Hand-over note after the visit to the robotics group

The group studies how a walking machine falls and gets up again. It needs an adult-size, white and black bipedal humanoid, which it will build for its own experiments, two a year. Its workshop cuts metal in small numbers and assembles by hand. It has no moulds or press tools, and won't make any for this.

What the robot must do:
- Walk, side-step, turn, crouch, fall, roll, crawl and get up, on dry indoor floors.
- Have 23 driven axes. The knees fold at least 120° and a thigh lifts at least 80° forward.
- Hold 2.5 kg at each hand with the arm straight out. The hands lean, push and carry a strapped-on load; they needn't grasp. Reach from shoulder to fingertips or fist: at least 650 mm.
- Measure all forces and moments between each foot and the floor.

Size, mass and supply:
- About 1,680 mm tall, and 55 kg.
- Pass a laboratory door with 850 mm clear width, arms hanging.
- 48 V on board, for one hour at an average of 450 W.

Falls and safety:
- It will fall from standing, forward onto the knees and upper body, and backward. In a backward fall the head must not strike the floor, and the electronics must not carry the blow.
- An emergency stop on the body and another by radio, to IEC 60204-1. A stop must not simply drop the robot from standing height, yet all drives must be without power within 6 s, even if the computer hangs.
- The group hangs it from an overhead gantry between runs.

Service:
- Battery and computer must be reachable with head and arms in place. They will open it often.

## Design

**What getting up asks of the joints**

1. *Masses.* By link I count pelvis 4.8 kg, waist 1.5, torso 16, legs 2 × 13.4 and arms 2 × 5.4: about 60 kg, or 65 with the load in the hands.

2. *Sharing out 23 axes.* Each leg gets six, each arm four, the waist three. A moving neck or wrist would take axes from these. The waist keeps them because rolling and getting up need it; neck and hands are fixed, and the hands are gloved fists.

3. *Load cases.*
   - Deepest squat, shank leaning 45° and weight over the ankles: the knee stands 320 × sin 45° = 226 mm ahead of the ankle. Each knee holds 52 × 9.81 × 0.226 / 2 = 58 N m.
   - One leg, hip roll: 9.81 × (38 × 0.075 + 13.4 × 0.15) = 48 N m.
   - One foot, weight on the sole's edge: 638 N × 0.083 m = 53 N m in roll, and × 0.14 m = 89 N m in pitch at the toe.
   - Arm straight out: 9.81 × (2.5 × 0.696 + 2.4 × 0.19 + 0.8 × 0.54) = 26 N m.
   - Leaning and pushing on the fists: not worked out yet; the arms' drives must be checked for it before release.

**One motor, two reducers**

4. A single frameless motor, 0.54 N m lasting and 0.98 N m at the drive board's limit, serves every axis, so there is one stator housing and one board to make and stock. Flat strain-wave sets of size 20 or 25 follow. At 75% efficiency:

| Axes | Set | Lasting / peak, N m | Needed, N m |
|---|---|---|---|
| Hip pitch, knee, ankle pitch | 25, 100:1 and belt 1.5:1 | 60 / 110 | 58; 89 briefly |
| Hip roll | 25, 160:1 | 65 / 90 | 48 |
| Hip yaw, ankle roll | 20, 100:1 | 28 / 57 | 53 briefly |
| Arms | 20, 160:1 | 34 / 64 | 26 with a load held out; leaning and pushing not worked out yet |

Size 20 is held to what the reducer bears, hip roll's peak to 90 N m, and hip pitch's to 91 to spare the hip yaw bearing.

**Legs that fold without growing wide**

5. *Belts on the pitch axes.* A coaxial size 25 drive is 85 mm long and would end 27 + 85 = 112 mm outboard of the leg's centre. With the motor beside the reducer, the thigh's belt guard ends at 85.5 mm. It also lifts the ankle motor 175 mm up the shank, where it costs less to swing. A drum covers that motor's pulley. The run below it could catch fingers, so a printed guard like the thigh's covers it. This ends 30 mm below the ankle's axis; the foot's plate, rolled 30°, stays 100 / cos 30° − 85.5 × tan 30° = 66 mm below it there. Each motor slides 2 mm either way to tension its belt, so there is no idler.

6. *Frames.* Thigh and shank are pairs of 8 mm plates in 7075-T6. Across a 62 mm window in the 94 mm wide thigh plate, one plate alone sees 110,000 / 8,400 = 13 MPa from the peak pitch torque. Bearing seats and threads set the thickness, not bending. Dowels line up the plates, because each forked joint has its drive on one side and a 6808 bearing on the other.

7. *Hip and ankle.* A yoke round a box-shaped cross lets three hip axes meet in one point, and two at the ankle.

8. *Pelvis.* The hips are 150 mm apart with the waist drive between them. Three reducers facing the same way would need 45 + 37.5 = 82.5 mm between centres, and there are 75.7. So the waist drive faces up and the hip drives down, each reducer beside its neighbour's slimmer motor.

**A waist too weak for one drive**

9. Bent 60° forward with the arms hanging, the waist holds 9.81 × (15.8 × 0.365 + 16 × 0.27) × sin 60° = 86 N m. One size 25 drive on the pitch axis lasts at 65. Two drives in the belly therefore turn cranks, and two rods reach down to the yoke. Together they pitch the torso with 130 N m; against each other they roll it with 68.

10. The 53 mm cranks stand 20° up, so that the angle between crank and rod runs from 50° to 130° over the whole pitch range. In pure pitch the lever never falls below 53 × sin 50° = 40.6 mm. At 90 N m a rod then carries 2.2 kN, or 35 MPa beside its M8 thread. Roll at the ends of the pitch range shortens one lever further.

**Landing**

11. *Backward.* A pad on a steel guard bar behind the pelvis lands first, then a pad on the back. A line over both passes about 52 mm behind the head before the foam gives. I assume 1,500 N on the back pad, 2.5 times the weight. Two arches printed inside the shell lead it past the computer to the torso's frame. But over 20 mm of foam, 1,500 N stops torso and arms only from a drop of 1,500 × 0.02 / (26.8 × 9.81) = 0.11 m. Crushed flat, that foam also brings the line 20 × 719 / 404 = 36 mm forward at the head, which is 719 mm above the pelvis's pad where the back pad's top is 404. The back pad is therefore set out to 10 mm short of the pelvis's, and the head still clears by 52 − 36 = 16 mm; with the pad 10 mm further in, it would strike. That is with the waist straight. If the waist leans back its full 20° and the pad is flat, the head strikes by about 17 mm. So the pad must stand out further, or the waist be kept from leaning back in a fall. Foam and arches must still be sized for a fall from standing.

12. *Forward.* Knee pads of 20 mm foam are backed by a milled buttress. A padded roll bar round the collar is braced to the torso's sides. Whether these pads, and the pelvis's, stop a fall from standing isn't shown; their foam and what backs it must be worked out too.

**Power, stopping and cables**

13. One hour at 450 W needs 450 Wh; the pack holds 560. A leg with all drives at full speed and lasting torque draws (3 × 60 × 5.24 + 65 × 3.49 + 2 × 28 × 5.24) / 0.75 / 48 = 41 A, so each leg has a 45 A plug and its own trunk cable. Both legs together would draw 82 A from an 80 A pack, and 41 A through each leg's 40 A fuse. The controller therefore holds a leg to 38 A and all drives together to 76 A.

14. Brakes on 23 axes would add mass and length. Instead, a stop button on the back and a radio receiver lie in series. When either opens, the computer kneels the robot down, and a relay held up only by capacitors opens the contactor 2 to 5 s later. Kneeling takes 1.6 s. A hung computer would leave the robot standing until the relay drops it, so each drive board stores its joint's path to the knees. When the computer has been silent for 0.1 s, the board follows that path from where the joint stands. The robot is then down after at most 0.1 + 1.6 = 1.7 s, before the relay's earliest 2 s.

15. Cables pass hip yaw, hip roll and shoulder yaw through hollow shafts. At hip pitch and knee they hang in free loops between printed posts, where they bend but don't twist. Behind the waist, at the shoulder's other axes and at ankle roll they hang in loops too.

**Making two a year**

- Frame plates: milled from plate, mostly from two faces, with rounded window corners. The thigh plates are symmetric fore and aft, so one program serves both legs.
- Housings and shafts: turned, then drilled. Steel journals are ground last, in one set-up.
- Thin webs and the torso's back: laser-cut 6061.
- Covers: PA12 printed from powder and painted, mostly 2.5 mm thick, with screw pillars grown in. No mould is needed. The visor is printed in resin.
- Soles, elbow flaps and pads: cut from sheet.
- Bought: motors, reducers, bearings, belts, encoders, a six-axis force sensor for each foot, battery, contactor, computer, camera, inertial unit and gloves.

**Order of assembly, and getting back in**

1. Build each drive on the bench and screw it into its plate.
2. Build the feet, then shanks and thighs on their outer plates; tension the belts and close with the inner plates.
3. Fit the hip yaw drives and the hip yokes' bridges to the pelvis, and hang the legs.
4. Add the waist with its cranks and rods, the torso's deck with the power board, the upper frame and the computer, then arms and head.
5. Thread the cables, then finish their plugs and splices.
6. Battery and torso shells go on after head and arms, so they come off with these in place. The pelvis's guard bar comes last.

**Check against the brief**

| Target | Verdict |
|---|---|
| Walk, fall, roll, crawl, get up | To be tested |
| 23 axes; knee 120°, thigh 80° | Met: 23; 135° and 90° |
| 2.5 kg at each hand, arm out | Met on torque: 26 of 34 N m; sag to be tested |
| Reach 650 mm | Met: 720 mm |
| Foot forces | Six-axis sensor above each sole; its range isn't specified yet, and must cover at least 638 N, 53 N m in roll and 89 N m in pitch |
| 1,680 mm tall | Met: 1,674 mm with knees slightly bent, 1,682 straight |
| 55 kg | Missed: about 60 kg. Pocketing the frame plates as far as they bear it wins back only part of the 5 kg. Will the group pay for that and take the rest, or take all 5? |
| 850 mm door | Met: 746 mm |
| 48 V, one hour at 450 W | Met on capacity; average draw to be tested |
| Head and electronics in a backward fall | Not yet met: back pad undersized. Head 52 mm clear while the pads are uncrushed, 16 mm with the back pad flat and the waist straight, none with the waist leaning fully back; clearance in the blow, and the blow itself, to be tested |
| Stop, drives dead within 6 s | Designed for 2 to 5 s, with the robot on its knees after 1.6 s, or 1.7 s if the computer hangs; to be tested. Meant as a category 1 stop to IEC 60204-1, but not yet shown to conform: a single contactor that welds shut would keep the drives live, so it needs a second in series or proof that one is enough |
| Gantry | Two lifting eyes; to be load-tested |
| Access | Met: head and arms stay on. The computer lies behind the back shell; the battery is slower to reach, behind panels, roll bar and chest shell. For frequent opening it needs a quicker way in, unless the group accepts this one; we have yet to ask |
| Two a year, no moulds | Met |

Weak spots:
- The hip yaw bearing is the leg's weakest. Hip pitch and roll tilt it with √(60² + 65²) = 88 N m, against an estimated 91 allowed. At both drives' full peaks it would be 142, so the controller holds the two together to 91, hip pitch alone included. On one leg, with 48 in roll, that leaves √(91² − 48²) = 77 in pitch. A hung computer can't share out the 91, so boards that kneel the robot by themselves hold hip pitch to 77 and hip roll to 48. The bearing's maker must still confirm that 91; blows in a fall, which no controller limits, are to be tested.
- Bent fully forward with loaded arms stretched out, the waist needs about 137 N m, above its lasting 130. The controller must therefore limit how long it holds that pose.
- The hip guard reduces outward roll as the thigh lifts. By how much must be worked out, and the guard cut back if getting up needs more.
- With no brakes, a lost supply means a fall. Each drive board then shorts its motor's windings to slow the legs' sinking; how far it does is to be tested. When the computer hangs, the boards kneel the robot without minding its balance. Either way it may topple, so nobody stands within 2.1 m, its height with arms raised, unless the gantry holds it or it lies switched off.

Still missing from the model that follows:
- Holding up its release: the back pad's foam and arches, and the other pads, sized for a fall from standing; head clearance with the waist leaning back; the contactor question; the arms' drives checked for leaning and pushing; the foot sensors' range; the outward roll that the hip guard leaves.
- For the group to settle before the plates are cut: the weight, and whether the way in to the battery is quick enough.

design.py (build123d, millimetres) builds the pieces and their assembly, and ends with product, the parts list, where each made piece names the folder of its shop programs. Part 1 of 6:

FILE: design.py
"""Multi-mode research humanoid with 23 axes. Left is +x, forward is -y; paired pieces are drawn for the left side."""

import math
from bisect import bisect
from collections import defaultdict
from functools import cache
from itertools import accumulate
from typing import NamedTuple

from build123d import *


# ---------------------------------------------------------------- skeleton
THIGH, SHANK, ANKLE_HEIGHT = 345, 320, 112
HIP_X, HIP_Y = 75, 10
HIP_DROP = 78  # from the hip yaw output down to the hip centre
WAIST_RISE = 46  # from the waist yaw output up to the universal joint
SHOULDER_X, SHOULDER_Y, SHOULDER_Z = 292, 15, 365  # from the universal joint
UPPER_ARM = 340
LEG_SPREAD, HIP_BEND, KNEE_BEND, ARM_BACK, ELBOW_BEND = 1.5, 7, 18, 7, 47  # the stance, degrees
ANKLE_BEND = KNEE_BEND - HIP_BEND

# ---------------------------------------------------------------- fits and screws
H7 = 0.02  # middle of the tolerance of a bored seat for a bought ring
M7, JOURNAL = 0.01, 0.01  # off a ball bearing's seat; on its shaft
CENTRED = 0.005  # play at each of the three seats between a circular spline and its wave generator; each is cut to its measured mate
SNUG, SLIP, GLUE, DISC_PRESS, PRESS = 0.03, 0.04, 0.06, 0.05, 0.09  # off or on a shaft's diameter
LEAD_IN, PILOT, TENON = 0.3, 1.5, 2  # chamfer at every seat; depth of a locating recess; of a groove that takes a plate's end
EDGE_BREAK = 0.3  # on the open edges of pelvis, leg plates and feet; cut by their programs and not drawn
PLATE, SHEET = 8, 3
FLANGE = PLATE + PILOT  # a plate that sits on a drive's output
PITCH = {2.5: 0.45, 3: 0.5, 4: 0.7, 5: 0.8, 6: 1, 8: 1.25}
CLEARANCE = {2.5: 2.9, 2.9: 3.4, 3: 3.4, 4: 4.5, 5: 5.5, 6: 6.6, 8: 9}
CAP_HEAD = {2.5: 4.5, 2.9: 5.5, 3: 5.5, 4: 7, 5: 8.5, 6: 10, 8: 13}
HEX_KEY = {2.5: 2, 3: 2.5, 4: 3, 5: 4, 6: 5, 8: 6}
NUT_FLATS = {6: 10, 8: 13}
CAP, BUTTON, SUNK, TAPPING = "ISO4762", "ISO7380", "ISO10642", "TAPPING"  # machine screws and plain nuts go on with medium threadlocker


# ---------------------------------------------------------------- drives
# A drive's z runs from its output face back into it.
class Gear(NamedTuple):
    """A flat strain-wave set on its crossed-roller output bearing."""

    size: int
    ring: float  # outside of bearing and circular spline
    circle: float  # of the twelve screws through both
    screw: float
    head: float  # where their heads bear
    nose: float  # the output's pilot
    out_circle: float
    out_screw: float
    out_count: int
    bearing: float  # length of the bearing
    cup: float  # length of the flexspline
    spline: float  # width of the teeth
    pitch: float  # pitch diameter
    flex_circle: float
    flex_bore: float  # centres the flexspline on the output
    wave_bore: float  # centres the wave generator on its shaft
    wave_circle: float  # of its four M3

    @property
    def back(self):
        return self.bearing + self.cup

    @property
    def flange(self):
        """Diameter, front and back of the shaft's flange that carries the wave generator."""
        return self.wave_circle + 9, self.back - 0.5 - WAVE_FLANGE, self.back - 0.5


G20 = Gear(20, 70, 62, 3, 5.4, 46, 34, 4, 6, 14, 14, 6, 51, 24, 16, 20, 26)
G25 = Gear(25, 85, 75, 3, 9, 54, 40, 5, 8, 16, 17, 7, 64, 30, 20, 24, 30)
RING_SCREWS, FLEX_SCREWS, FLEX_BOSS, WAVE_SCREWS = 12, 9, 3, 4  # as the CSD-2A sets have them
WAVE_FLANGE, FLEX_PILOT, TUBE_HEAD = 3, 2.5, 6
NOSE_PROUD, OUTPUT_BORE, OUTPUT_GRIP, HOUSING_WALL = 2, 16, 5, 2
DOWEL_D, DOWEL_LENGTH = 3, 8  # clocks a link on its output
PIN_D, PIN_LENGTH = 5, 12  # the dowels between the plates of a frame
PIN_SLIDE = 5.03  # stock oversize reamer: a dowel is pressed into one piece and slides into the other
B6803, B688, B6808, B6200 = (17, 26, 5), (8, 16, 5), (40, 52, 7), (10, 30, 9)  # bore, outside, width
SHAFT_BORE, HUB_BORE, SHOULDER_BORE = 13, 16, 23
ROTOR_SEAL, TUBE_SEAL, INPUT_SEAL = (18, 24, 3), (12, 16, 3), (17, 23, 3)  # shaft, outside, width
SPRING, SPRING_ROOM, SPRING_SQUEEZE = (21.4, 25.6, 0.3), 1, 0.8  # the wave spring behind a sliding 6803: bore, outside, strip
SNAP_RING, SNAP_GROOVE = (23.3, 26.8, 1), 1.1  # behind a rotor's front 6803: bore, outside, thickness; its groove's width
SHIELD_BOSS = (31, 38.3)  # holds that groove, inside the winding: diameter, end
SHIELD_BACK, MOUNT = 32, 36  # the motor flange lies between these
MOTOR_D, STATOR_D, STATOR_BORE, ROTOR_BORE = 56, 50, 31, 17.03
STATOR_FRONT, STATOR_BACK, WINDING, WINDING_D = 39, 53, 2.5, 46
REAR_BEARING, REAR_WALL, SHAFT_END = 56.5, 63.5, 64
MAGNET_FACE, MAGNET_D, MAGNET_WELL, ENCODER_ROOM = 66, 30, (31.5, 67), 42  # the rotor's ring turns in a well of its own: diameter, rim
CODE_HUB, CODE_FACE, CODE_D, CODE_TRACK = 64.5, 67.2, 26, 10.7  # the output's reflective code disc; the radius at which it is read
READ_HEAD, READ_PEG, READ_LEAD_HOLE = (7, 10, 1.2), 1, 2  # lies under the board, over that track; two pegs place it, and its lead goes up between them
READ_PEGS = [(-CODE_TRACK, y) for y in (-2.3, 2.3)]
BOARD_SEAT, BOARD, BOARD_D, BOARD_BORE = 69.5, 1.6, 55.6, 14
DRIVE_END, CAP_WALL, CAP_SCREW_Y = 80, 1.2, 23.75
SOCKET, SOCKET_BACK, PLUG = (15.6, 5.4, 10.5), 14.5, 7  # bus connector XT30 (2+2): width, height, length; two lie on each board, mouths outward
SOCKET_PINS, SOCKET_PIN_X = ((-5, 1.9), (0, 1.9), (4, 0.9), (6, 0.9)), 17.5  # place across the socket and hole of plus, minus, CAN high and low
ENCODER_SOCKET = (11, -2)  # six poles, for the lead of a read head or of a joint's ring encoder
LEAD_R, LEAD_HOLE, LEAD_PITCH, PHASE_D = 18, 2.2, 3.6, 1.8  # each motor lead has its own hole, under its pad
LEAD_SPOTS = [(k * LEAD_PITCH, LEAD_R) for k in (-1, 0, 1)]
TUBE_D, TUBE_SEAT, TUBE_BORE, LINER_BORE, CABLE_HOLE, BUSH_D = 12, 11.5, 10, 8, 14, 18
MOTOR_SHIFT = G25.back - G20.back  # a waist or hip roll motor stands so much further back, behind its larger reducer

# Belts: HTD 5M, 9 wide
BELT_PITCH, BELT_WIDTH, BELT_BACK, PITCH_LINE = 5, 9, 1.7, 0.57
MOTOR_TEETH, GEAR_TEETH, PULLEY_WIDTH, PULLEY_GAP = 20, 30, 12, 1
HIP_TEETH, KNEE_TEETH, ANKLE_TEETH, BELT_TRAVEL = 70, 75, 95, 2  # the motor slides so far each way to tension its belt
FLAT, SET_SCREW = 0.5, (4, 5)  # on each pulley's seat
SEAL_BOSS_D, SEAL_BOSS = 32, 3  # on an outer plate, round a reducer's input seal
DRUM_D, DRUM_HEIGHT, DRUM_WALL = 76, 20, 2
FLUTE_D, FLUTE, DRUM_FLUTES, HOUSING_FLUTES, HOUSING_FLUTE_LENGTH = 10, 0.8, 20, 24, 12  # round the belt drum and the gear housings
BELT_ROOM = SEAL_BOSS + PULLEY_GAP + PULLEY_WIDTH + 1  # under a belt guard

# ---------------------------------------------------------------- legs
PITCH_OUT, ROLL_OUT = 27, 45  # output faces, outboard of and behind a cross's centre
CROSS_HEIGHT, CROSS_CORNER, RUNNING_GAP = 60, 4, 1
YOKE_WIDTH, CHEEK_R, HIP_CHEEK_R, BRIDGE = 52, 38, 46, 12
DISC_D, DISC_CIRCLE, DISC_SCREWS, LID_D, LID_BORE = 76, 67, 16, 58, 12
TRUNNION_D, TRUNNION_CIRCLE, TRUNNION_SCREWS, TRUNNION_BORE, TRUNNION_PILOT = 66, 56, 6, 34, 43
SEAT_SHOULDER = 49  # bore behind a 6808, through which the output's screws are driven
HEAD_BORE, HEAD_DEPTH, HEAD_GAP = 20, 6, 0.6  # a pitch joint's encoder head, and its gap to the scale
CABLE_SLOT = 14  # the encoders' leads and the ankle's cable lie in the thickness of the inner plates
TRUNK_D, BUS_D, LEAD_D, READ_LEAD_D = 7, 4.5, 2.5, 1.5  # cables: a leg's trunk has two cores of 4 mm2 in FEP beside its CAN pair, the bus cable two of 1.5
POST_LENGTH, POST_WEB, POST_FLARE, TRUNK_POST, BUS_POST = 18, 8, 2, 14, 32  # the posts at the ends of a free loop; how far each kind holds its cable off the wall
SPLICE_D, SPLICE_LENGTH = 14, 20  # the sleeve in which a branch is crimped to the trunk
THIGH_OUT = SHANK_OUT = PITCH_OUT + G25.back - PILOT  # inside faces of the outer plates
THIGH_IN, SHANK_IN = -54, -45  # inside faces of the inner plates
THIGH_R, THIGH_HAUNCH, SHANK_R, ANKLE_R = 47, 65, 46, 40
CROSSPIECES = ((-72, -65), (-56, -260))  # front face y, middle z
CROSSPIECE_HEIGHT, CROSSPIECE_DEPTH, CROSSPIECE_WAIST = 20, 32, 13
WEB_TOP, WEB_BOTTOM = -98, -244
KNEE_SEAT, KNEE_BAR, KNEE_LUG_R, SHANK_TIE_Z = 50, 10, 32, -95
TIE_ROOM = 0.4  # of the shank tie in its grooves
BUTTRESS_BOTTOM, BUTTRESS_SCREW_Z = 4, 23  # behind the knee pad
SHIN_TOP, SHIN_BOTTOM, SHIN_ARCH = -50, -262, (72, 16)
KNEE_PAD, KNEE_PAD_AT = (78, 102), (4, 6)  # width and height; x and z of its middle
PAD_LAYERS = (10, 5, 5)  # three foams: sponge, foamed gel, skin
INSET, INSET_Z, INSET_THICK = (49, 146), -154, 6
SENSOR_D, SENSOR_HEIGHT, SENSOR_CIRCLE = 80, 22, 66
FOOT_WIDTH, FOOT_TOE, FOOT_HEEL, FOOT_X, FOOT_PLATE, SOLE = 150, 140, 110, 8, 7, 5

# ---------------------------------------------------------------- pelvis and waist
PELVIS_BOTTOM, PELVIS_TOP, WAIST_OUT = 10, 70, 88  # above the hip yaw outputs
PELVIS_HALF, PELVIS_MID_R, PELVIS_END_R, PELVIS_LIP = 120, 52, 44, 4
BAND, BAND_BLEND = (20, 64), 21  # between the two flanges
END_CAP_D, END_CAP, END_RING, END_Z, END_NECK_D, END_NECK = 56, 15, 4, 42, 46, 5
BAR_D, BAR_WALL, BAR_X, BAR_Z, BAR_FRONT, BAR_BACK, BAR_BEND = 16, 2, 153, 15, -12, 165, 50
HIP_PAD = (170, 80)
EAR_IN, EAR_OUT, EAR_R, YOKE_DEPTH, YOKE_FLOOR, YOKE_COVE = 35, 55, 22, 60, -37, 5
YOKE_BOSS_R, YOKE_HOLLOW_R, YOKE_HOLLOW_AT = 9.5, 14, (31, 33)  # round a rod's pin; ahead of it fork and lock nut dip into the ear at full roll
BLOCK, FORK_Y, FORK, FORK_R = 22, 19, 10, 21
CRANK, CRANK_ANGLE, CRANK_Z, CRANK_OUT, CRANK_R, PIN_BOSS_R, ROD_X = 53, 20, 166, 43, 32, 11, 26
BALL_D, BALL_NECK, ROD_END_D, ROD_END_LENGTH, ROD_END_REACH, ROD_PIN, ROD_D, ROD_THREAD, THIN_NUT = 16, 10, 22, 42, 28, 8, 12, 18, 4
ROD_SCREW = (ROD_PIN, 25, 6, 11, 13, 5.5)  # ISO 7379: diameter and length of shoulder, thread and head
PIVOT_SCREW, AXLE_SCREW = ((B6200[0], length, 8, 13, 16, 7) for length in (20, 60))  # two for the waist's pitch; one right through for its roll
PIVOT_SPACER, PIVOT_SOCKET, PIVOT_THREAD = (10.1, 15, 3), 9.5, 24  # between cross and bearing; depths of the reamed socket and of its thread

# ---------------------------------------------------------------- torso cage
FLOOR_Z, DECK_Z, TOP_Z = 70, 213, 402  # undersides
FLOOR, BACK_PLATE = 15, 4  # thicknesses
ROD_NOTCH_X, ROD_NOTCH_D, ROD_NOTCH = 23, 18, 1.5  # in the floor's back edge, where a rod passes when the waist bows and leans
SPINE_X, SPINE_R = CRANK_OUT + MOTOR_SHIFT + SHIELD_BACK, 47
BULKHEAD_TOP, BULKHEAD_STEM = 119, 30  # top of its arms, under the crank drives; half its stem, between the cranks
SHOULDER_OUT = 182
SIDE_X, SIDE_R = SHOULDER_OUT - MOUNT - PLATE, 50
BACK_Y = SHOULDER_Y + SIDE_R
NECK_Y, NECK_TOP = 46, 650
GUSSET_X, GUSSET_FRONT, GUSSET_TOP, GUSSET_TIP = 17.5, -6, 500, 14  # two stand in front of the neck post
BATTERY, BATTERY_Y = (230, 78, 100), -55  # 39 cells 21700 lie fore and aft, in four rows of ten at 22 mm, under their protection board
COMPUTER, COMPUTER_Z = (150, 46, 104), 300
POWER_BOARD, POWER_Y, POWER_STANDOFF = (130, 64), 26, 8
CONTACTOR_X, IMU_Y, DECK_SLOT_X = 112, -12, 72
EYE_X, EYE_Y, EYE_SLEEVE = 127, 33, (20, 33)  # the lifting eyes stand clear above the shell, behind the collar

# ---------------------------------------------------------------- arm frames
ARM_IN = SHOULDER_OUT - SHOULDER_X  # the pitch output, from the shoulder centre
ARM_ROLL_OUT, ARM_YAW_OUT, ELBOW_OUT = -14, -51, -7
BRACKET_R, BRACKET_FRONT, BRACKET_FILLET, BRACKET_WAIST = 37, -33, 4, 52
LINK_FRONT, LINK_R = -26.5, 30
HEEL, HEEL_TOP = 6, -28
ARM_R, ARM_TIE_Z, FLAP_Y = 34, -236, 48
SPAR_R, SPAR_WIDTH, SPAR_END = 30, 28, 310
SPAR_X = ELBOW_OUT + PILOT - FLANGE / 2

# ---------------------------------------------------------------- skin
# Rows are sections up a link: z, x from and to, y from and to, fullness (2 is an ellipse), y of the widest line.
WALL, PANEL_GAP, SEAM = 2.5, 1, 0.4
UNDER = WALL + PANEL_GAP  # a black shell lies this far under its white panels
FEATHER, FEATHER_TRIM = 35, 2  # a panel's rim that is sharper than this angle is cut back so far, to a land
TORSO_SKIN = ((40, -70, 70, -52, 78, 3, 8), (63, -95, 95, -70, 92, 3, 8), (116, -136, 136, -98, 110, 3.3, 8), (170, -160, 160, -122, 126, 3.7, 8),
              (230, -168, 168, -143, 139, 4.2, 8), (280, -169, 169, -152, 143, 4.4, 8), (340, -169, 169, -146, 143, 4.4, 8),
              (400, -165, 165, -120, 142, 4.4, 8), (444, -157, 157, -92, 138, 4.4, 8))
TORSO_TOP, TORSO_SPLIT = (20, "flat"), 226
COLLAR_D, COLLAR_SEAM, ROLL_BAR_D, ROLL_BAR_BEND = 66, 49, 14, 56
BAR_SOCKET_D, BAR_SOCKET_HEIGHT = 20, 64
ROLL_BAR = ((110, 105, 440), (110, 105, 536), (110, -40, 524), (110, -140, 352))  # its left half
SCOOP = ((85, 314), (119, 326), (139, 351), (147, 384), (147, 470))  # half the collar's bed, from the front
CHEST_PLATE = ((29, 245), (45, 298), (92, 311), (122, 323), (142, 349), (150, 384), (150, 436), (190, 436), (190, 264), (113, 215), (111, 228), (99, 240))
RIB_PLATE = ((113, 207), (190, 256), (190, 184), (161, 180), (97, 84), (101, 140))
GUARD = ((0, 240), (96, 235), (107, 224), (109, 203), (97, 140), (92, 78), (78, 52), (42, 43), (0, 43))
GUARD_FACETS = ((48, 34, -66), (72, 56, -97), (130, 64, -132), (150, 67, -141), (204, 83, -148), (232, 12, -150))  # z, half width, y
GUARD_RIM, LIGHT_BAR, LIGHT_Z = (5, 1.5), (74, 6), 130
HEAD_SKIN = ((508, -34, 34, -30, 72, 2.5, 44), (526, -50, 50, -45, 88, 2.6, 44), (560, -61, 61, -51, 112, 2.7, 44),
             (600, -68, 68, -52, 128, 2.8, 44), (640, -68, 68, -47, 130, 2.8, 44), (697, -67, 67, -36, 126, 2.8, 44))
HEAD_TOP, CHIN_BACK = (48, "dome"), 18
FACE = ((0, 543), (9, 543), (15, 531), (29, 531), (44, 542), (54, 568), (60, 602), (61, 720), (0, 720))
CHEEK_TRIM = ((-30, 540), (-23, 546), (-22, 554), (-18, 568), (-19, 586), (-15, 604), (-12, 637), (4, 660), (-30, 660))  # in y and z: leaves a land on each cheek's front edge
VISOR_PEG_ROOM = 0.6  # round each of its two printed pegs, for the glue
VISOR, VISOR_Z, CAMERA_Z, CAMERA_D, EAR_AT, EAR_D = (104, 35), 587, 625, 24, (19, 612), 48
BROW, BROW_SEAM, BEZEL, EAR_SCREWS = ((-60, 638), (10, 659)), 1.6, 3, 13  # the seam between face and crown, in y and z, and its width
GILLS, GILL, GILL_LEAN = (((12, 545), 20), ((27, 572), 9), ((33, 580), 9)), 3, 75  # slots in each cheek: middle and length; width
NECK_RING, NECK_RING_Y = ((126, 420), (142, 476), (136, 482)), 10  # diameter, z
DOME_SKIN = ((-104, -150, 56, -88, 96, 2.6, 0), (-70, -154, 65, -92, 101, 2.6, 0), (-42, -154, 69, -93, 103, 2.6, 0), (95, -140, 69, -92, 103, 2.5, 0))
DOME_TOP = (121, "dome")
SKIRT_OUTLINE = ((-96, -72), (-40, -72), (10, -56), (90, -52), (90, 22), (-96, 22))
CAP_OUTLINE = ((-88, -58), (-86, 30), (-62, 96), (-62, 110), (90, 110), (90, -22), (26, -28), (21, -8), (10, 12), (-12, 0), (-14, -28), (-26, -48), (-46, -58))
DISC_AT, SHOULDER_DISC_D, DISC_RIM_D, DISC_FACE = (-78, -55), 46, 64, -93
RING_R = 86
ARM_SKIN = ((-392, -54, 64, -45, 45, 3.6, 0), (-340, -55, 65, -49, 49, 3.6, 0), (-250, -56, 66, -51, 51, 3.6, 0),
            (-130, -56, 69, -52, 52, 3.6, 0), (-82, -55, 67, -50, 50, 3.6, 0))
ARM_SEAM, ELBOW_WINDOW, ELBOW_WINDOW_TOP = ((-8, 0), (-8, -108), (6, -122), (6, -400)), (-47, 40), -243
ARM_BEVEL = ((-62, -5), (-8, 0), (72, -11))  # of the upper arm's front edge: x, and how far forward it lies there
ELBOW_SKIN = ((-388, 24, 80, -38, 38, 3.6, 0), (-340, 24, 81, -39, 39, 3.6, 0), (-300, 24, 81, -38, 38, 3.4, 0), (-240, 24, 79, -36, 36, 3, 0))
FOREARM_SKIN = ((-244, -28, 28, -27, 27, 2.2, 0), (-226, -26, 26, -25, 25, 2.2, 0), (-195, -28, 28, -27, 27, 2.2, 0), (-145, -38, 38, -36, 36, 2.2, 0),
                (-100, -42, 42, -40, 40, 2.2, 0), (-66, -37, 37, -35, 35, 2.2, 0), (-40, -27, 27, -24, 24, 2.2, 0))
FIST_SKIN = ((-380, -49, 49, -34, 46, 3.2, 2), (-350, -51, 51, -36, 47, 3.2, 2), (-310, -45, 45, -33, 37, 2.9, 2), (-275, -36, 36, -30, 30, 2.5, 2), (-245, -32, 32, -29, 29, 2.3, 2))
KNUCKLE_Z, KNUCKLE_PITCH, GLOVE, CUFF_RIBS = -356, 22, 2, 30
HIP_GUARD_SKIN = ((-120, -12, 117, -82, 74, 4.5, 0), (-60, -12, 116, -81, 73, 4.5, 0), (-10, -4, 109, -70, 66, 4, 0), (56, 8, 97, -56, 54, 3.6, 0))
HIP_GUARD = ((67, 70), (67, 40), (54, 30), (54, 18), (64, 8), (68, -40), (68, -103), (102, -103), (108, -112), (130, -112), (130, 70))
HIP_NOTCH, HIP_NOTCH_R = ((50, -40), (82, -40), (82, 28), (50, 28)), 8  # in the guard's top, seen from above: passes the yaw bearing when the hip rolls outward
HIP_TAB, HIP_TAB_SPOT, HIP_TAB_TOP = (26, 54, 4), (80, -75.5, -89), 7  # hangs behind the guard's front: its size, its screw, its top above that
THIGH_SKIN = ((-248, -60, 66, -66, 0, 5, -30), (-215, -60, 66, -76, 0, 5, -30), (-155, -60, 65, -92, 0, 5, -30), (-108, -60, 65, -93, 0, 5, -30), (-70, -60, 65, -82, 0, 5, -30))
THIGH_GUARD = ((75, -76), (-22, -76), (-48, -94), (-66, -130), (-66, -212), (-44, -236), (22, -240), (50, -233), (75, -212))
THIGH_PAD = ((100, -113), (-16, -113), (-16, -229), (42, -229), (100, -181))
THIGH_DIMPLE_D, THIGH_DIMPLES, THIGH_GROOVE = 20, 72, (40, 7)  # two dimples so far apart, and a groove between them


# ================================================================ features that many pieces share
X, Y, Z = Vector(1, 0, 0), Vector(0, 1, 0), Vector(0, 0, 1)


def aim(point, way, x_dir=None):
    """A place at the point whose z looks along the way."""
    return Plane(origin=point, x_dir=x_dir, z_dir=way).location


def spoke(radius, angle, z=0):
    return Vector(radius * math.cos(math.radians(angle)), radius * math.sin(math.radians(angle)), z)


def both_sides(half):
    """A symmetric outline from its half at x >= 0."""
    return [*half, *((-x, z) for x, z in reversed(half) if x)]


def outline(points, radius=0, plane=Plane.XY):
    with BuildSketch(plane) as sketch:
        Polygon(*(points if turning(points) > 0 else points[::-1]), align=None)
        if radius:
            fillet(sketch.vertices(), radius)
    return sketch.sketch


def turning(points):
    return sum(a[0] * b[1] - a[1] * b[0] for a, b in zip(points, [*points[1:], points[0]]))


def half_section(*corners, edge=LEAD_IN):
    """The section of a turned piece from (diameter, z) corners, with every square outside edge chamfered."""
    points, broken = [Vector(d / 2, z) for d, z in corners], []
    sense = turning(corners)
    for before, point, after in zip([points[-1], *points], points, [*points[1:], points[0]]):
        a, b = point - before, after - point
        if edge and point.X and abs(a.dot(b)) < 1e-9 and a.cross(b).Z * sense > 0 and min(a.length, b.length) > 2.2 * edge:
            broken += [point - a.normalized() * edge, point + b.normalized() * edge]
        else:
            broken.append(point)
    return outline([(p.X, p.Y) for p in broken], plane=Plane.XZ)


def spun(*corners, edge=0):
    with BuildPart() as tool:
        revolve(half_section(*corners, edge=edge), Axis.Z)
    return tool.part


def keep(tool):
    add(tool, mode=Mode.INTERSECT)


def drop(*tools):
    add(list(tools), mode=Mode.SUBTRACT)


def cut(tool, *places):
    add([place * tool for place in places], mode=Mode.SUBTRACT)


def bore(d, z0, z1, *places, lead=0):
    """A round hole from z0 to z1 along each place's z; lead chamfers its mouth, at z0."""
    mouth = [(d + 2 * lead, z0), (d, z0 + math.copysign(lead, z1 - z0))] if lead else [(d, z0)]
    cut(spun((0, z0), *mouth, (d, z1), (0, z1)), *(places or [Pos()]))


def rod(d, z0, z1, *places):
    return [place * Solid.make_cylinder(d / 2, abs(z1 - z0), Plane.XY.offset(min(z0, z1))) for place in places or [Pos()]]


def block(xs, ys, zs):
    return Solid.make_box(*(abs(b - a) for a, b in (xs, ys, zs)), Plane((min(xs), min(ys), min(zs))))


def side_plane(x):
    """Sketch in (y, z); extrudes toward +x."""
    return Plane.YZ.offset(x)


def front_plane(y):
    """Sketch in (x, z); extrudes forward, toward -y."""
    return Plane.XZ.offset(-y)


def other_hand(left):
    with BuildPart() as right:
        add(left)
        mirror(about=Plane.YZ, mode=Mode.REPLACE)
    return right.part


class Bolts(NamedTuple):
    """Like screws. A spot lies under a head, with z away from the tip; the thread takes hold after the grip; sink is the counterbore."""

    kind: str
    d: float
    length: float
    grip: float
    spots: list
    sink: float = 0

    @property
    def name(self):
        label = {CAP: "Cap screw M", BUTTON: "Button screw M", SUNK: "Countersunk screw M", TAPPING: "Tapping screw "}[self.kind]
        return f"{label}{self.d:g}x{self.length:g}"

    @property
    def well(self):
        return math.ceil(2 * (1.9 * self.d if self.kind == BUTTON else CAP_HEAD[self.d]) + 1) / 2

    def at(self, *places):
        return self._replace(spots=[place * spot for place in places for spot in self.spots])


def bolts(kind, d, length, grip, way, points, sink=0):
    return Bolts(kind, d, length, grip, [aim(point, way) for point in points], sink)


def bolt_circle(kind, d, length, grip, way, circle, z, angles, sink=0):
    return bolts(kind, d, length, grip, way, [spoke(circle / 2, angle, z) for angle in angles], sink)


def round_the_clock(count, start=0):
    return [start + k * 360 / count for k in range(count)]


def holes(*sets):
    """Clearance holes, with their counterbores or countersinks."""
    for b in sets:
        clear = CLEARANCE[b.d]
        if b.kind == SUNK:
            head = [(0, 0), (2.24 * b.d + 0.2, 0), (clear, (clear - 2.24 * b.d - 0.2) / 2)]
        else:
            head = [(0, b.sink), (b.well, b.sink), (b.well, 0), (clear, 0)] if b.sink else [(0, 0), (clear, 0)]
        cut(spun(*head, (clear, -b.grip), (0, -b.grip)), *b.spots)


def threads(*sets, through=0):
    """Tapped holes, five pitches deeper than their screws reach, or through so much; pilot holes for tapping screws."""
    for b in sets:
        d, spare = (2.3, 1.5) if b.kind == TAPPING else (b.d, 5 * PITCH[b.d])
        bore(d, -b.grip, -b.grip - through if through else -b.length - spare, *b.spots)


# ---------------------------------------------------------------- the faces of a drive, as the links see them
def output_bolts(gear):
    return bolt_circle(CAP, gear.out_screw, 12, OUTPUT_GRIP, -Z, gear.out_circle, -OUTPUT_GRIP, round_the_clock(gear.out_count, 180 / gear.out_count))


DOWEL_END = Pos(0, 0, -DOWEL_LENGTH / 2)  # half of it stands out


def dowel_spot(gear):
    return Pos(gear.nose / 2 - 4.5, 0, 0)


def ring_bolts(gear, length, grip, keep=lambda k: True):
    angles = [angle for k, angle in enumerate(round_the_clock(RING_SCREWS)) if keep(k)]
    return bolt_circle(CAP, gear.screw, length, grip - gear.head, -Z, gear.circle, gear.head, angles)


def wave_bolts(gear):
    return bolt_circle(SUNK, 3, 6, WAVE_FLANGE, Z, gear.wave_circle, gear.flange[2], round_the_clock(WAVE_SCREWS))


def flex_bolts(gear):
    return bolt_circle(CAP, gear.out_screw, 8, FLEX_BOSS, Z, gear.flex_circle, gear.bearing + FLEX_BOSS, round_the_clock(FLEX_SCREWS))


def gear_bolts(gear):
    return ring_bolts(gear, 30, gear.back)


STACK_BOLTS = ring_bolts(G20, 30, SHIELD_BACK, lambda k: k % 3 == 0)  # hold a coaxial drive together
MOUNT_BOLTS = ring_bolts(G20, 35, MOUNT, lambda k: k % 3)  # and these draw it onto its link
MOTOR_BOLTS = bolt_circle(CAP, 3, 10, 6, -Z, G20.circle, SHIELD_BACK - 6, round_the_clock(4), sink=5)
SHIELD_BOLTS = bolt_circle(CAP, 3, 8, MOUNT - SHIELD_BACK, Z, G20.circle, MOUNT, (30, 150, 210, 330))  # hold a motor on its size 25 shield
WAIST_MOUNT_BOLTS = ring_bolts(G25, 35, MOTOR_SHIFT + SHIELD_BACK)
CAP_BOLTS = bolts(CAP, 2.5, 12, 7.5, Z, [(0, y, BOARD_SEAT + 7.5) for y in (CAP_SCREW_Y, -CAP_SCREW_Y)], sink=4)
# A trunnion's z runs from the outside of its plate inward.
DISC_BOLTS = bolt_circle(BUTTON, 3, 10, 4, -Z, DISC_CIRCLE, -4, round_the_clock(DISC_SCREWS))
TRUNNION_BOLTS = bolt_circle(BUTTON, 3, 10, 3, -Z, TRUNNION_CIRCLE, -3, round_the_clock(TRUNNION_SCREWS, 180 / TRUNNION_SCREWS))
# A cable post's z runs from its wall to its eye, and its x along the cable.
POST_BOLTS = bolts(TAPPING, 2.9, 9.5, 3, -Z, [(x, 0, -3) for x in (-5, 5)], sink=PLATE - 3)


def output_seat(place, gear=G20, thick=FLANGE, screws=None):
    """Pilot recess, cable hole, dowel hole and screw holes for a drive's output."""
    bore(gear.nose + H7, PILOT, 0, place, lead=LEAD_IN)
    bore(CABLE_HOLE, 0, PILOT - thick, place)
    bore(DOWEL_D, 0, PILOT - thick, place * dowel_spot(gear))
    holes((screws or output_bolts(gear)._replace(sink=thick - PILOT - OUTPUT_GRIP)).at(place))


def pin_holes(places, depth=PLATE):
    """Reamed holes for dowels whose middles lie at those places: a sliding fit through a plate on their +z side, or, with a negative depth, a blind press fit behind it."""
    bore(PIN_SLIDE if depth > 0 else PIN_D, 0, depth, *places)


def drive_seat(place):
    """Pilot bore and threads for a coaxial drive."""
    bore(MOTOR_D, MOUNT, MOUNT + PLATE, place, lead=LEAD_IN)
    threads(MOUNT_BOLTS.at(place), through=PLATE)


def large_drive_seat(place, face):
    """Recess, bore and threads for a size 25 coaxial drive, in a plate that begins at that z."""
    seat = MOTOR_SHIFT + SHIELD_BACK
    if face < seat:
        bore(G25.ring + H7, face, seat, place, lead=LEAD_IN)
    bore(G20.ring + SLIP, seat, face + PLATE, place, lead=LEAD_IN)
    threads(WAIST_MOUNT_BOLTS.at(place), through=face + PLATE - seat)


def gear_seat(place, gear):
    """Recess and threads for a belt-driven reducer; a sliding seat for the input's bearing and its spring, and the seal in a boss outside."""
    outside, spring = gear.back - PILOT + PLATE, gear.back + B6803[2] + SPRING_ROOM
    add(rod(SEAL_BOSS_D, outside, outside + SEAL_BOSS, place))
    bore(gear.ring + CENTRED, gear.back - PILOT, gear.back, place, lead=LEAD_IN)
    bore(B6803[1] + M7, gear.back, spring, place, lead=LEAD_IN)
    bore(INPUT_SEAL[1], outside + SEAL_BOSS, spring, place, lead=LEAD_IN)
    threads(gear_bolts(gear).at(place), through=PLATE)


def motor_seat(place):
    """The motor slides in its recess, along the belt, on slotted screws."""
    def slots(width, z0, z1, spots=(Pos(),)):
        with BuildSketch(place * Pos(0, 0, z0)) as sketch:
            with Locations(*((spot.position.X, spot.position.Y) for spot in spots)):
                SlotCenterToCenter(2 * BELT_TRAVEL, width)
        extrude(sketch.sketch, z1 - z0, mode=Mode.SUBTRACT)

    heads, outside = MOTOR_BOLTS.spots[0].position.Z, G20.back + PILOT - PLATE
    slots(G20.ring + 0.1, G20.back, G20.back + PILOT)
    bore(SHOULDER_BORE + 1, G20.back, outside, place)
    slots(CLEARANCE[MOTOR_BOLTS.d], heads, G20.back, MOTOR_BOLTS.spots)
    slots(MOTOR_BOLTS.well + 0.5, outside, heads, MOTOR_BOLTS.spots)


def trunnion_seat(place, screws):
    bore(TRUNNION_PILOT, 0, PLATE, place, lead=LEAD_IN)
    threads(screws.at(place), through=PLATE)


def support_seat(place, beyond=0):
    """Seat of the 6808 that runs on the trunnion at that place; the bore behind it runs on so far beyond the wall."""
    mouth = PLATE + RUNNING_GAP
    bore(B6808[1] - M7, mouth, mouth + B6808[2], place, lead=LEAD_IN)
    bore(SEAT_SHOULDER, mouth, mouth + PLATE + beyond, place)


# ---------------------------------------------------------------- lofted skins
def section(z, x0, x1, y0, y1, n, mid):
    """One row's outline: two super-elliptic arcs that meet on the widest line."""
    x, half, arcs = (x0 + x1) / 2, (x1 - x0) / 2, []
    for depth in (y1 - mid, y0 - mid):
        turns = [k * math.pi / 200 for k in range(201)]
        fine = [Vector(x + half * math.copysign(abs(math.cos(t)) ** (2 / n), math.cos(t)), mid + depth * round(math.sin(t), 12) ** (2 / n), z) for t in turns]
        run = [0, *accumulate((b - a).length for a, b in zip(fine, fine[1:]))]
        spots = [(bisect(run, s := run[-1] * k / 12) - 1, s) for k in range(1, 12)]
        points = [fine[0], *(fine[i] + (fine[i + 1] - fine[i]) * ((s - run[i]) / (run[i + 1] - run[i])) for i, s in spots), fine[-1]]
        ways = [Y * math.copysign(run[-1] / 12, way * depth) for way in (1, -1)]
        arcs.append(Edge.make_spline(points, ways, parameters=list(range(13)), scale=False))
    return Wire(arcs)


def rounded_end(row, depth, how):
    """Rows that close an end over that depth, as a "dome" or "flat" with a rounded edge."""
    z, x0, x1, y0, y1, n, mid = row
    x, rows = (x0 + x1) / 2, []
    for f in (0.12, 0.2, 0.3, 0.4, 0.5, 0.6, 0.7, 0.8, 0.87, 0.93, 0.97, 0.99, 1):
        k, edge = (f, 0) if how == "dome" else (1, abs(depth) * (1 - f))
        rows.append((z + depth * (1 - math.sqrt(1 - f * f)), x + (x0 - x) * k + edge, x + (x1 - x) * k - edge, mid + (y0 - mid) * k + edge, mid + (y1 - mid) * k - edge, n, mid))
    return rows


def evened(rows, count):
    """Rows at even steps, on curves that pass through the given ones without overshoot."""
    steps = [math.hypot(b[0] - a[0], max(abs(v - u) for u, v in zip(a[1:5], b[1:5]))) for a, b in zip(rows, rows[1:])]
    rates = [[(v - u) / h for u, v in zip(a, b)] for a, b, h in zip(rows, rows[1:], steps)]
    slopes = [rates[0], *([2 * p * q / (p + q) if p * q > 0 else 0 for p, q in zip(a, b)] for a, b in zip(rates, rates[1:])), rates[-1]]
    starts, even = [0, *accumulate(steps)], []
    for i in range(count):
        s = i * starts[-1] / (count - 1)
        k = min(bisect(starts, s), len(steps)) - 1
        t, h = (s - starts[k]) / steps[k], steps[k]
        even.append([(1 + 2 * t) * (1 - t) ** 2 * a + t * (1 - t) ** 2 * h * p + t * t * (3 - 2 * t) * b + t * t * (t - 1) * h * q for a, b, p, q in zip(rows[k], rows[k + 1], slopes[k], slopes[k + 1])])
    return even


@cache
def skin(rows, inset=0, bottom=None, top=None):
    """The solid through the rows, less the inset all round. An end is (depth, how) or open; the further in, the further it runs past an open end."""
    def slope(k, i):
        a, b = rows[max(k - 1, 0)], rows[min(k + 1, len(rows) - 1)]
        return (b[i] - a[i]) / (b[0] - a[0])

    laid = [(r[0], *(r[i] + inset * math.hypot(1, slope(k, i)) * (1 if i % 2 else -1) for i in range(1, 5)), *r[5:]) for k, r in enumerate(rows)]
    for way, end in ((1, bottom), (-1, top)):
        first, *rest = laid[::way]
        first = (first[0] + way * (inset if end else -0.2 * inset), *first[1:])
        laid = [*(rounded_end(first, way * (end[0] - inset), end[1]) if end else [first]), *rest][::way]
    return Solid.make_loft([section(*row) for row in evened(laid, 24 if bottom or top else 12)])


def prism(points, ys, radius=0):
    """An outline seen from the front, drawn through from one y to another."""
    return Solid.extrude(outline(points, radius, front_plane(ys[0])).face(), Y * (ys[1] - ys[0]))


def posts(b, reach=150):
    """Pillars in a cover that stand on what its screws go into."""
    return rod(b.well + 4, -b.grip, reach, *b.spots)


def studs(body, points, way=-Y):
    """Tapping screws that hold a panel on that body, square to its surface where the points are seen from that way."""
    spots = []
    for point in points:
        hit, normal = max(body.find_intersection_points(Axis(point, way)), key=lambda found: found[0].dot(way))
        spots.append(aim(hit + normal * WALL, normal))
    return Bolts(TAPPING, 2.9, 9.5, WALL - PANEL_GAP / 2, spots, sink=4)


def groove(path, width):
    """A half-round groove along that path on a skin."""
    with BuildSketch(Plane(path @ 0, z_dir=path % 0)) as round_:
        Circle(width / 2)
    sweep(round_.sketch, path, mode=Mode.SUBTRACT)


def blunt(panel):
    """Cuts back the feather edges that an outline leaves where it meets the panel's wall at a flat angle."""
    def feathered(point, faces):
        a, b = (face.normal_at(point) for face in faces)
        return a.get_angle(b) > 180 - FEATHER and not panel.is_inside(point - a * SEAM)

    sides = defaultdict(list)
    for face in panel.faces():
        for edge in face.edges().filter_by(lambda edge: edge.length > 10 * FEATHER_TRIM):
            sides[edge].append(face)
    for rim in Wire.combine([edge for edge, faces in sides.items() if len(faces) == 2 and any(feathered(edge @ t, faces) for t in (0.05, 0.95))]):
        run_out = [rim @ end + (rim % end) * way * FEATHER_TRIM for end, way in ((0, -2), (1, 2))]
        groove(Edge.make_spline([run_out[0], *(rim @ (k / 20) for k in range(21)), run_out[1]]), 2 * FEATHER_TRIM)


def stud_bosses(b):
    add(rod(8, -b.grip, -b.length - 3, *b.spots))
    threads(b)


def stud_feet(b):
    add(rod(9, -b.grip, -0.4, *b.spots))
    holes(b)


# ================================================================ pieces of the drives
def ring_holes(gear, z0, z1):
    bore(CLEARANCE[gear.screw], z0, z1, *PolarLocations(gear.circle / 2, RING_SCREWS).local_locations)


def flute_spots(d, count):
    """Where the flutes' axes stand round a drum of that diameter."""
    return PolarLocations((d + FLUTE_D) / 2 - FLUTE, count, 180 / count).local_locations


def housing_flutes(gear):
    return flute_spots(gear.ring + 2 * HOUSING_WALL, HOUSING_FLUTES)


def gear_housing(gear, end):
    """Centres the output bearing and the circular spline on either side of its web."""
    front, web, seat, outside = gear.bearing - 5, gear.back - gear.spline, gear.ring + CENTRED, gear.ring + 2 * HOUSING_WALL
    with BuildPart() as housing:
        revolve(half_section((seat, front), (outside, front), (outside, end), (seat, end), (seat, web), (gear.pitch + 4, web), (gear.pitch + 4, gear.bearing), (seat, gear.bearing)), Axis.Z)
        ring_holes(gear, gear.bearing, web)
        bore(FLUTE_D, front, front + HOUSING_FLUTE_LENGTH, *housing_flutes(gear))
    return housing.part


def make_gear_housing():
    return gear_housing(G20, G20.back + 3)


def make_large_gear_housing():
    return gear_housing(G25, G25.back - 2)


def make_waist_gear_housing():
    return gear_housing(G25, G25.back + 2.5)


def bearing_shield(gear):
    """Closes the motor's front: a spigot for the motor housing outside, and a rim that fits that reducer.
    Inside lie the seal and, between a shoulder and a snap ring, the bearing that takes the wave generator's thrust both ways."""
    front, seat, fit, groove, (boss, end) = G20.back, MOUNT - B6803[2], B6803[1] - M7, SNAP_RING[1], SHIELD_BOSS
    with BuildPart() as shield:
        revolve(half_section((ROTOR_SEAL[1], front), (gear.ring, front), (gear.ring, SHIELD_BACK), (STATOR_D - SLIP, SHIELD_BACK), (STATOR_D - SLIP, MOUNT), (boss, MOUNT), (boss, end),
                             (fit, end), (fit, MOUNT + SNAP_GROOVE), (groove, MOUNT + SNAP_GROOVE), (groove, MOUNT), (fit, MOUNT), (fit, seat), (ROTOR_SEAL[1], seat)), Axis.Z)
        ring_holes(gear, front, SHIELD_BACK)
        if gear is G25:
            threads(SHIELD_BOLTS, through=SHIELD_BACK - front)
    return shield.part


def make_bearing_shield():
    return bearing_shield(G20)


def make_waist_bearing_shield():
    return bearing_shield(G25)


def make_motor_housing():
    """The rear bearing slides in its seat, on a wave spring."""
    seat, (well, rim) = REAR_BEARING + B6803[2] + SPRING_ROOM, MAGNET_WELL
    with BuildPart() as housing:
        revolve(half_section((STATOR_D, SHIELD_BACK), (G20.ring, SHIELD_BACK), (G20.ring, MOUNT), (MOTOR_D - SLIP, MOUNT), (MOTOR_D - SLIP, BOARD_SEAT),
                             (ENCODER_ROOM, BOARD_SEAT), (ENCODER_ROOM, rim), (well, rim), (well, REAR_WALL), (SPRING[0], REAR_WALL), (SPRING[0], seat), (B6803[1] + M7, seat),
                             (B6803[1] + M7, REAR_BEARING), (WINDING_D + 1, REAR_BEARING), (WINDING_D + 1, STATOR_BACK), (STATOR_D, STATOR_BACK)), Axis.Z)
        threads(STACK_BOLTS, through=MOUNT - SHIELD_BACK)
        holes(MOUNT_BOLTS)
        threads(CAP_BOLTS)
        bore(LEAD_HOLE, REAR_BEARING, rim, *(Pos(spot) for spot in LEAD_SPOTS))
    return housing.part


JOURNAL_D, ROTOR_SEAT, NOSE_D, HUB_SEAT = B6803[0] + JOURNAL, ROTOR_BORE - GLUE, B688[0] + JOURNAL / 2, HUB_BORE - SNUG
GROUND = (JOURNAL_D, ROTOR_SEAT, NOSE_D, HUB_SEAT, ROTOR_SEAL[0], G20.wave_bore - CENTRED, G25.wave_bore - CENTRED)  # the shafts' journals, seats and seal lands


def motor_shaft(*nose):
    """Hollow. Behind that nose lie the seal's land and two journals, with the rotor's seat between them; all of these are fitted from the back."""
    land, front = ROTOR_SEAL[0], MOUNT - B6803[2]
    return spun(*nose, (land, front), (JOURNAL_D, front), (JOURNAL_D, MOUNT), (ROTOR_SEAT, MOUNT), (ROTOR_SEAT, REAR_BEARING),
                (JOURNAL_D, REAR_BEARING), (JOURNAL_D, SHAFT_END), (SHAFT_BORE, SHAFT_END), edge=LEAD_IN)


def wave_seat(gear, shift=0):
    """Corners of the pilot and the flange on which a wave generator is screwed."""
    (d, front, back), pilot = gear.flange, gear.wave_bore - CENTRED
    return [(size, z - shift) for size, z in ((pilot, gear.back - gear.spline), (pilot, front), (d, front), (d, back))]


def rotor_shaft(gear):
    """A seal in its nose runs on the output's tube."""
    shift = gear.back - G20.back
    seat, (_, seal, width) = wave_seat(gear, shift), TUBE_SEAL
    end = seat[0][1]
    with BuildPart() as shaft:
        add(motor_shaft((SHAFT_BORE, end + width), (seal, end + width), (seal, end), *seat, (ROTOR_SEAL[0], seat[-1][1])))
        holes(wave_bolts(gear).at(Pos(0, 0, -shift)))
    return shaft.part


def make_rotor_shaft():
    return rotor_shaft(G20)


def make_waist_rotor_shaft():
    return rotor_shaft(G25)


MOTOR_PULLEY_Z = G20.back + PILOT - PLATE - SEAL_BOSS - PULLEY_GAP - PULLEY_WIDTH


SET_SCREW_AT = aim((0, HUB_BORE / 2 - FLAT + SET_SCREW[1], PULLEY_WIDTH / 2), Y, X)  # in its pulley


def flat_span(z):
    return z + 2.5, z + PULLEY_WIDTH - 2.5


def pulley_flat(z):
    drop(block((-HUB_BORE, HUB_BORE), (HUB_BORE / 2 - FLAT, HUB_BORE), flat_span(z)))


def make_pulley_shaft():
    shoulder = MOTOR_PULLEY_Z + PULLEY_WIDTH
    with BuildPart() as shaft:
        add(motor_shaft((SHAFT_BORE, MOTOR_PULLEY_Z), (HUB_SEAT, MOTOR_PULLEY_Z), (HUB_SEAT, shoulder), (ROTOR_SEAL[0], shoulder)))
        pulley_flat(MOTOR_PULLEY_Z)
    return shaft.part


def pulley_z(gear):
    return gear.back - PILOT + PLATE + SEAL_BOSS + PULLEY_GAP


NOSE_BEARING = G25.bearing - B688[2] - 1  # the shoulder in a size 25 output that takes the wave generator's pull


def make_large_input_shaft():
    """Carries a wave generator between a 688 in the output and a 6803 in the link's plate, and the pulley outside."""
    seat, pulley, neck, collar = wave_seat(G25), pulley_z(G25), B688[0] + 2, B6803[0] + 2
    shoulder, end = NOSE_BEARING + B688[2], pulley + PULLEY_WIDTH
    with BuildPart() as shaft:
        revolve(half_section((0, NOSE_BEARING), (NOSE_D, NOSE_BEARING), (NOSE_D, shoulder), (neck, shoulder), (neck, seat[0][1]), *seat, (collar, seat[-1][1]), (collar, G25.back),
                             (JOURNAL_D, G25.back), (JOURNAL_D, pulley), (HUB_SEAT, pulley), (HUB_SEAT, end), (0, end)), Axis.Z)
        holes(wave_bolts(G25))
        pulley_flat(pulley)
    return shaft.part


def output_tube(shift):
    """Turns with the output, and carries its code disc, on a shoulder, through the hollow rotor to the board."""
    head, seat, shoulder, end = OUTPUT_BORE - GLUE, TUBE_SEAT + DISC_PRESS, CODE_HUB + shift, DRIVE_END + shift
    with BuildPart() as tube:
        revolve(half_section((TUBE_BORE, NOSE_PROUD), (head, NOSE_PROUD), (head, TUBE_HEAD), (TUBE_D, TUBE_HEAD), (TUBE_D, shoulder), (seat, shoulder), (seat, end), (TUBE_BORE, end)), Axis.Z)
    return tube.part


def make_cable_tube():
    return output_tube(0)


def make_waist_encoder_tube():
    return output_tube(MOTOR_SHIFT)

def make_drive_cap():
    base = BOARD_SEAT + BOARD
    with BuildPart() as cap:
        with BuildSketch(Plane.XY.offset(base)):
            Circle(BOARD_D / 2)
        extrude(amount=DRIVE_END - base)
        with BuildSketch(Plane.XY.offset(base)) as room:
            Circle(BOARD_D / 2 - CAP_WALL)
            with Locations((0, CAP_SCREW_Y + 2), (0, -CAP_SCREW_Y - 2)):
                SlotCenterToCenter(4, 7.4, rotation=90, mode=Mode.SUBTRACT)
            fillet(room.vertices().filter_by(lambda v: abs(v.Y) > CAP_SCREW_Y + 1), 2.1)
        extrude(amount=DRIVE_END - base - CAP_WALL, mode=Mode.SUBTRACT)
        with BuildSketch(Plane.XY.offset(DRIVE_END)):
            with PolarLocations(SOCKET_BACK + 9, 2):
                RectangleRounded(20, SOCKET[0] + 1.4, 2.1)
        extrude(amount=base - DRIVE_END, mode=Mode.SUBTRACT)
        bore(BOARD_BORE, base, DRIVE_END)
        holes(CAP_BOLTS)
    return cap.part


def make_drive_board():
    with BuildPart() as board:
        with BuildSketch():
            Circle(BOARD_D / 2)
            Circle(BOARD_BORE / 2, mode=Mode.SUBTRACT)
            with Locations((0, CAP_SCREW_Y), (0, -CAP_SCREW_Y)):
                Circle(1.35, mode=Mode.SUBTRACT)
            with Locations(*((side * SOCKET_PIN_X, -side * y) for side in (1, -1) for y, _ in SOCKET_PINS[:2])):
                Circle(SOCKET_PINS[0][1] / 2, mode=Mode.SUBTRACT)
            with Locations(*LEAD_SPOTS):
                Circle(0.75, mode=Mode.SUBTRACT)
            with Locations((-CODE_TRACK, 0)):
                Circle(READ_LEAD_HOLE / 2, mode=Mode.SUBTRACT)
            with Locations(*READ_PEGS):
                Circle(READ_PEG / 2, mode=Mode.SUBTRACT)
        extrude(amount=BOARD)
    return board.part


# ---------------------------------------------------------------- bought parts of the drives
def plain_ring(inside, outside, z0, z1):
    with BuildPart() as ring:
        revolve(half_section((inside, z0), (outside, z0), (outside, z1), (inside, z1)), Axis.Z)
    return ring.part


def race(size):
    return size[0] + 0.32 * (size[1] - size[0])


def make_inner_ring(size):
    return plain_ring(size[0], race(size), 0, size[2])


def make_outer_ring(size):
    return plain_ring(race(size) + 0.2, size[1], 0, size[2])


def make_output_ring(gear):
    """Its spigot centres the flexspline. The front seats a tube's head or a cap; the back of size 25 seats a 688."""
    land, pilot, end = TUBE_D + GLUE, gear.flex_bore - M7, gear.bearing + FLEX_PILOT
    back = [(B688[1] - M7, end), (B688[1] - M7, NOSE_BEARING), (SHAFT_BORE, NOSE_BEARING), (SHAFT_BORE, TUBE_HEAD)] if gear is G25 else [(land, end), (land, TUBE_HEAD)]
    with BuildPart() as ring:
        revolve(half_section((OUTPUT_BORE, TUBE_HEAD), (OUTPUT_BORE, 0), (gear.nose, 0), (gear.nose, gear.bearing), (pilot, gear.bearing), (pilot, end), *back), Axis.Z)
        threads(output_bolts(gear), through=9)
        threads(flex_bolts(gear), through=7)
        bore(DOWEL_D, 0, DOWEL_LENGTH / 2, dowel_spot(gear))
    return ring.part


def make_output_race(gear):
    with BuildPart() as ring:
        revolve(half_section((gear.nose + 0.1, NOSE_PROUD), (gear.ring, NOSE_PROUD), (gear.ring, gear.bearing), (gear.nose + 0.1, gear.bearing)), Axis.Z)
        holes(gear_bolts(gear)._replace(sink=gear.head))
    return ring.part


def make_flexspline(gear):
    boss, outside, front, end = gear.flex_circle + 9, gear.pitch - 0.2, gear.bearing, gear.back - 0.5
    with BuildPart() as cup:
        revolve(half_section((gear.flex_bore, front), (boss, front), (boss, front + 1), (outside, front + 1), (outside, end), (outside - 1.2, end),
                             (outside - 1.2, front + 1.6), (boss, front + 1.6), (boss, front + FLEX_BOSS), (gear.flex_bore, front + FLEX_BOSS), edge=0), Axis.Z)
        holes(flex_bolts(gear))
    return cup.part


def make_circular_spline(gear):
    with BuildPart() as ring:
        add(plain_ring(gear.pitch, gear.ring, gear.back - gear.spline, gear.back))
        ring_holes(gear, 0, gear.back)
    return ring.part


def make_wave_generator(gear):
    (flange, web, back), front, outside = gear.flange, gear.back - gear.spline, gear.pitch - 1.6
    with BuildPart() as cam:
        revolve(half_section((gear.wave_bore, front), (outside, front), (outside, back), (flange + 1, back), (flange + 1, web), (gear.wave_bore, web)), Axis.Z)
        threads(wave_bolts(gear), through=web - front)
    return cam.part


def make_seal(size):
    return plain_ring(*size[:2], 0, size[2])


def make_sealing_cap():
    return spun((0, NOSE_PROUD), (OUTPUT_BORE, NOSE_PROUD), (OUTPUT_BORE, TUBE_HEAD), (0, TUBE_HEAD), edge=LEAD_IN)


def make_wave_spring():
    """Three waves, at their free height; z = 0 is the bearing's face."""
    inside, outside, strip = SPRING
    rise = SPRING_ROOM + SPRING_SQUEEZE - strip
    rims = [Edge.make_spline([spoke(d / 2, angle, rise * (1 + math.cos(math.radians(3 * angle))) / 2 - SPRING_SQUEEZE / 2) for angle in round_the_clock(24)], periodic=True) for d in (inside, outside)]
    with BuildPart() as spring:
        add(Solid.extrude(Face.make_surface_from_curves(*rims), Z * strip))
    return spring.part


def make_snap_ring():
    inside, outside, thick = SNAP_RING
    with BuildPart() as ring:
        revolve(half_section((inside, 0), (outside, 0), (outside, thick), (inside, thick), edge=0), Axis.Z, 330)
    return ring.part


def make_stator():
    inside, front, back = STATOR_BORE + 2, STATOR_FRONT - WINDING, STATOR_BACK + WINDING
    with BuildPart() as stator:
        revolve(half_section((inside, front), (WINDING_D, front), (WINDING_D, STATOR_FRONT), (STATOR_D - GLUE, STATOR_FRONT), (STATOR_D - GLUE, STATOR_BACK), (WINDING_D, STATOR_BACK),
                             (WINDING_D, back), (inside, back), (inside, STATOR_BACK), (STATOR_BORE, STATOR_BACK), (STATOR_BORE, STATOR_FRONT), (inside, STATOR_FRONT)), Axis.Z)
    return stator.part


def make_rotor():
    """Its hub reaches from one bearing to the other; the collar behind the magnets is drilled to balance it."""
    hub, outside, front, collar = B6803[0] + 2, STATOR_BORE - 1, STATOR_FRONT, (B6803[1] - 1, REAR_BEARING - 0.5)
    with BuildPart() as rotor:
        revolve(half_section((ROTOR_BORE, MOUNT), (hub, MOUNT), (hub, front), (outside, front), (outside, STATOR_BACK), (collar[0], STATOR_BACK), collar,
                             (hub, collar[1]), (hub, REAR_BEARING), (ROTOR_BORE, REAR_BEARING), edge=0), Axis.Z)
    return rotor.part


def make_rotor_magnet():
    """Pressed on up to the rear bearing; it comes off with the housing."""
    inside, hub, front, recess = B6803[0] - M7, B6803[0] + 2.5, REAR_BEARING + B6803[2], B6803[0] + 3
    with BuildPart() as ring:
        revolve(half_section((inside, front), (hub, front), (hub, SHAFT_END - 0.8), (recess + 0.4, SHAFT_END - 0.8), (recess + 0.4, SHAFT_END), (MAGNET_D, SHAFT_END), (MAGNET_D, MAGNET_FACE),
                             (recess, MAGNET_FACE), (recess, SHAFT_END), (inside, SHAFT_END), edge=0), Axis.Z)
    return ring.part


def make_code_disc():
    """Read by light, so that the rotor's magnets don't disturb it. The hub has two holes for a puller."""
    hub, back = B6803[0] + 2, MAGNET_FACE + 0.5
    with BuildPart() as disc:
        revolve(half_section((TUBE_SEAT, CODE_HUB), (hub, CODE_HUB), (hub, back), (CODE_D, back), (CODE_D, CODE_FACE), (TUBE_SEAT, CODE_FACE), edge=0), Axis.Z)
        bore(2, CODE_HUB, CODE_FACE, *PolarLocations((TUBE_SEAT + hub) / 4, 2).local_locations)
    return disc.part


def make_read_head():
    with BuildPart() as head:
        with BuildSketch(Plane.XY.offset(BOARD_SEAT)):
            with Locations((-CODE_TRACK, 0)):
                RectangleRounded(*READ_HEAD[:2], 1)
        extrude(amount=-READ_HEAD[2])
        with BuildSketch(Plane.XY.offset(BOARD_SEAT)):
            with Locations(*READ_PEGS):
                Circle((READ_PEG - GLUE) / 2)
        extrude(amount=READ_HEAD[2])
    return head.part


TRUNNION_END = PLATE + RUNNING_GAP + B6808[2]


def make_joint_magnet():
    """The scale: it closes the bore behind a pitch trunnion's bearing, and its track faces the head."""
    track, wall, spigot, flange = TRUNNION_END + HEAD_GAP, RUNNING_GAP + 2 * PLATE, SEAT_SHOULDER - GLUE, SEAT_SHOULDER + 5
    with BuildPart() as scale:
        revolve(half_section((HEAD_BORE, track), (spigot, track), (spigot, wall), (flange, wall), (flange, wall + 1), (HEAD_BORE, wall + 1), edge=0), Axis.Z)
    return scale.part


def make_joint_encoder():
    return plain_ring(HEAD_BORE, TRUNNION_BORE - GLUE, TRUNNION_END - HEAD_DEPTH, TRUNNION_END)


def keyed(size, wall):
    """The section of a connector, so far inside its socket's; two cut corners key it."""
    x, y = size[0] / 2 - wall, size[1] / 2 - wall
    return outline([(-x, -y), (x - 1.2, -y), (x, 1.2 - y), (x, y - 1.2), (x - 1.2, y), (-x, y)])


def make_socket(size):
    """Its mouth looks along z, from z = 0."""
    with BuildPart() as socket:
        extrude(keyed(size, 0), -size[2])
        extrude(keyed(size, 0.7), 4.5 - size[2], mode=Mode.SUBTRACT)
    return socket.part


def make_plug(size, grip):
    with BuildPart() as plug:
        extrude(keyed(size, 0), grip)
        extrude(keyed(size, 0.68), 5 - size[2])
    return plug.part


def make_splice():
    return spun((0, 0), (SPLICE_D - GLUE, 0), (SPLICE_D - GLUE, SPLICE_LENGTH), (0, SPLICE_LENGTH), edge=LEAD_IN)


def tip_radius(teeth):
    return teeth * BELT_PITCH / (2 * math.pi) - PITCH_LINE
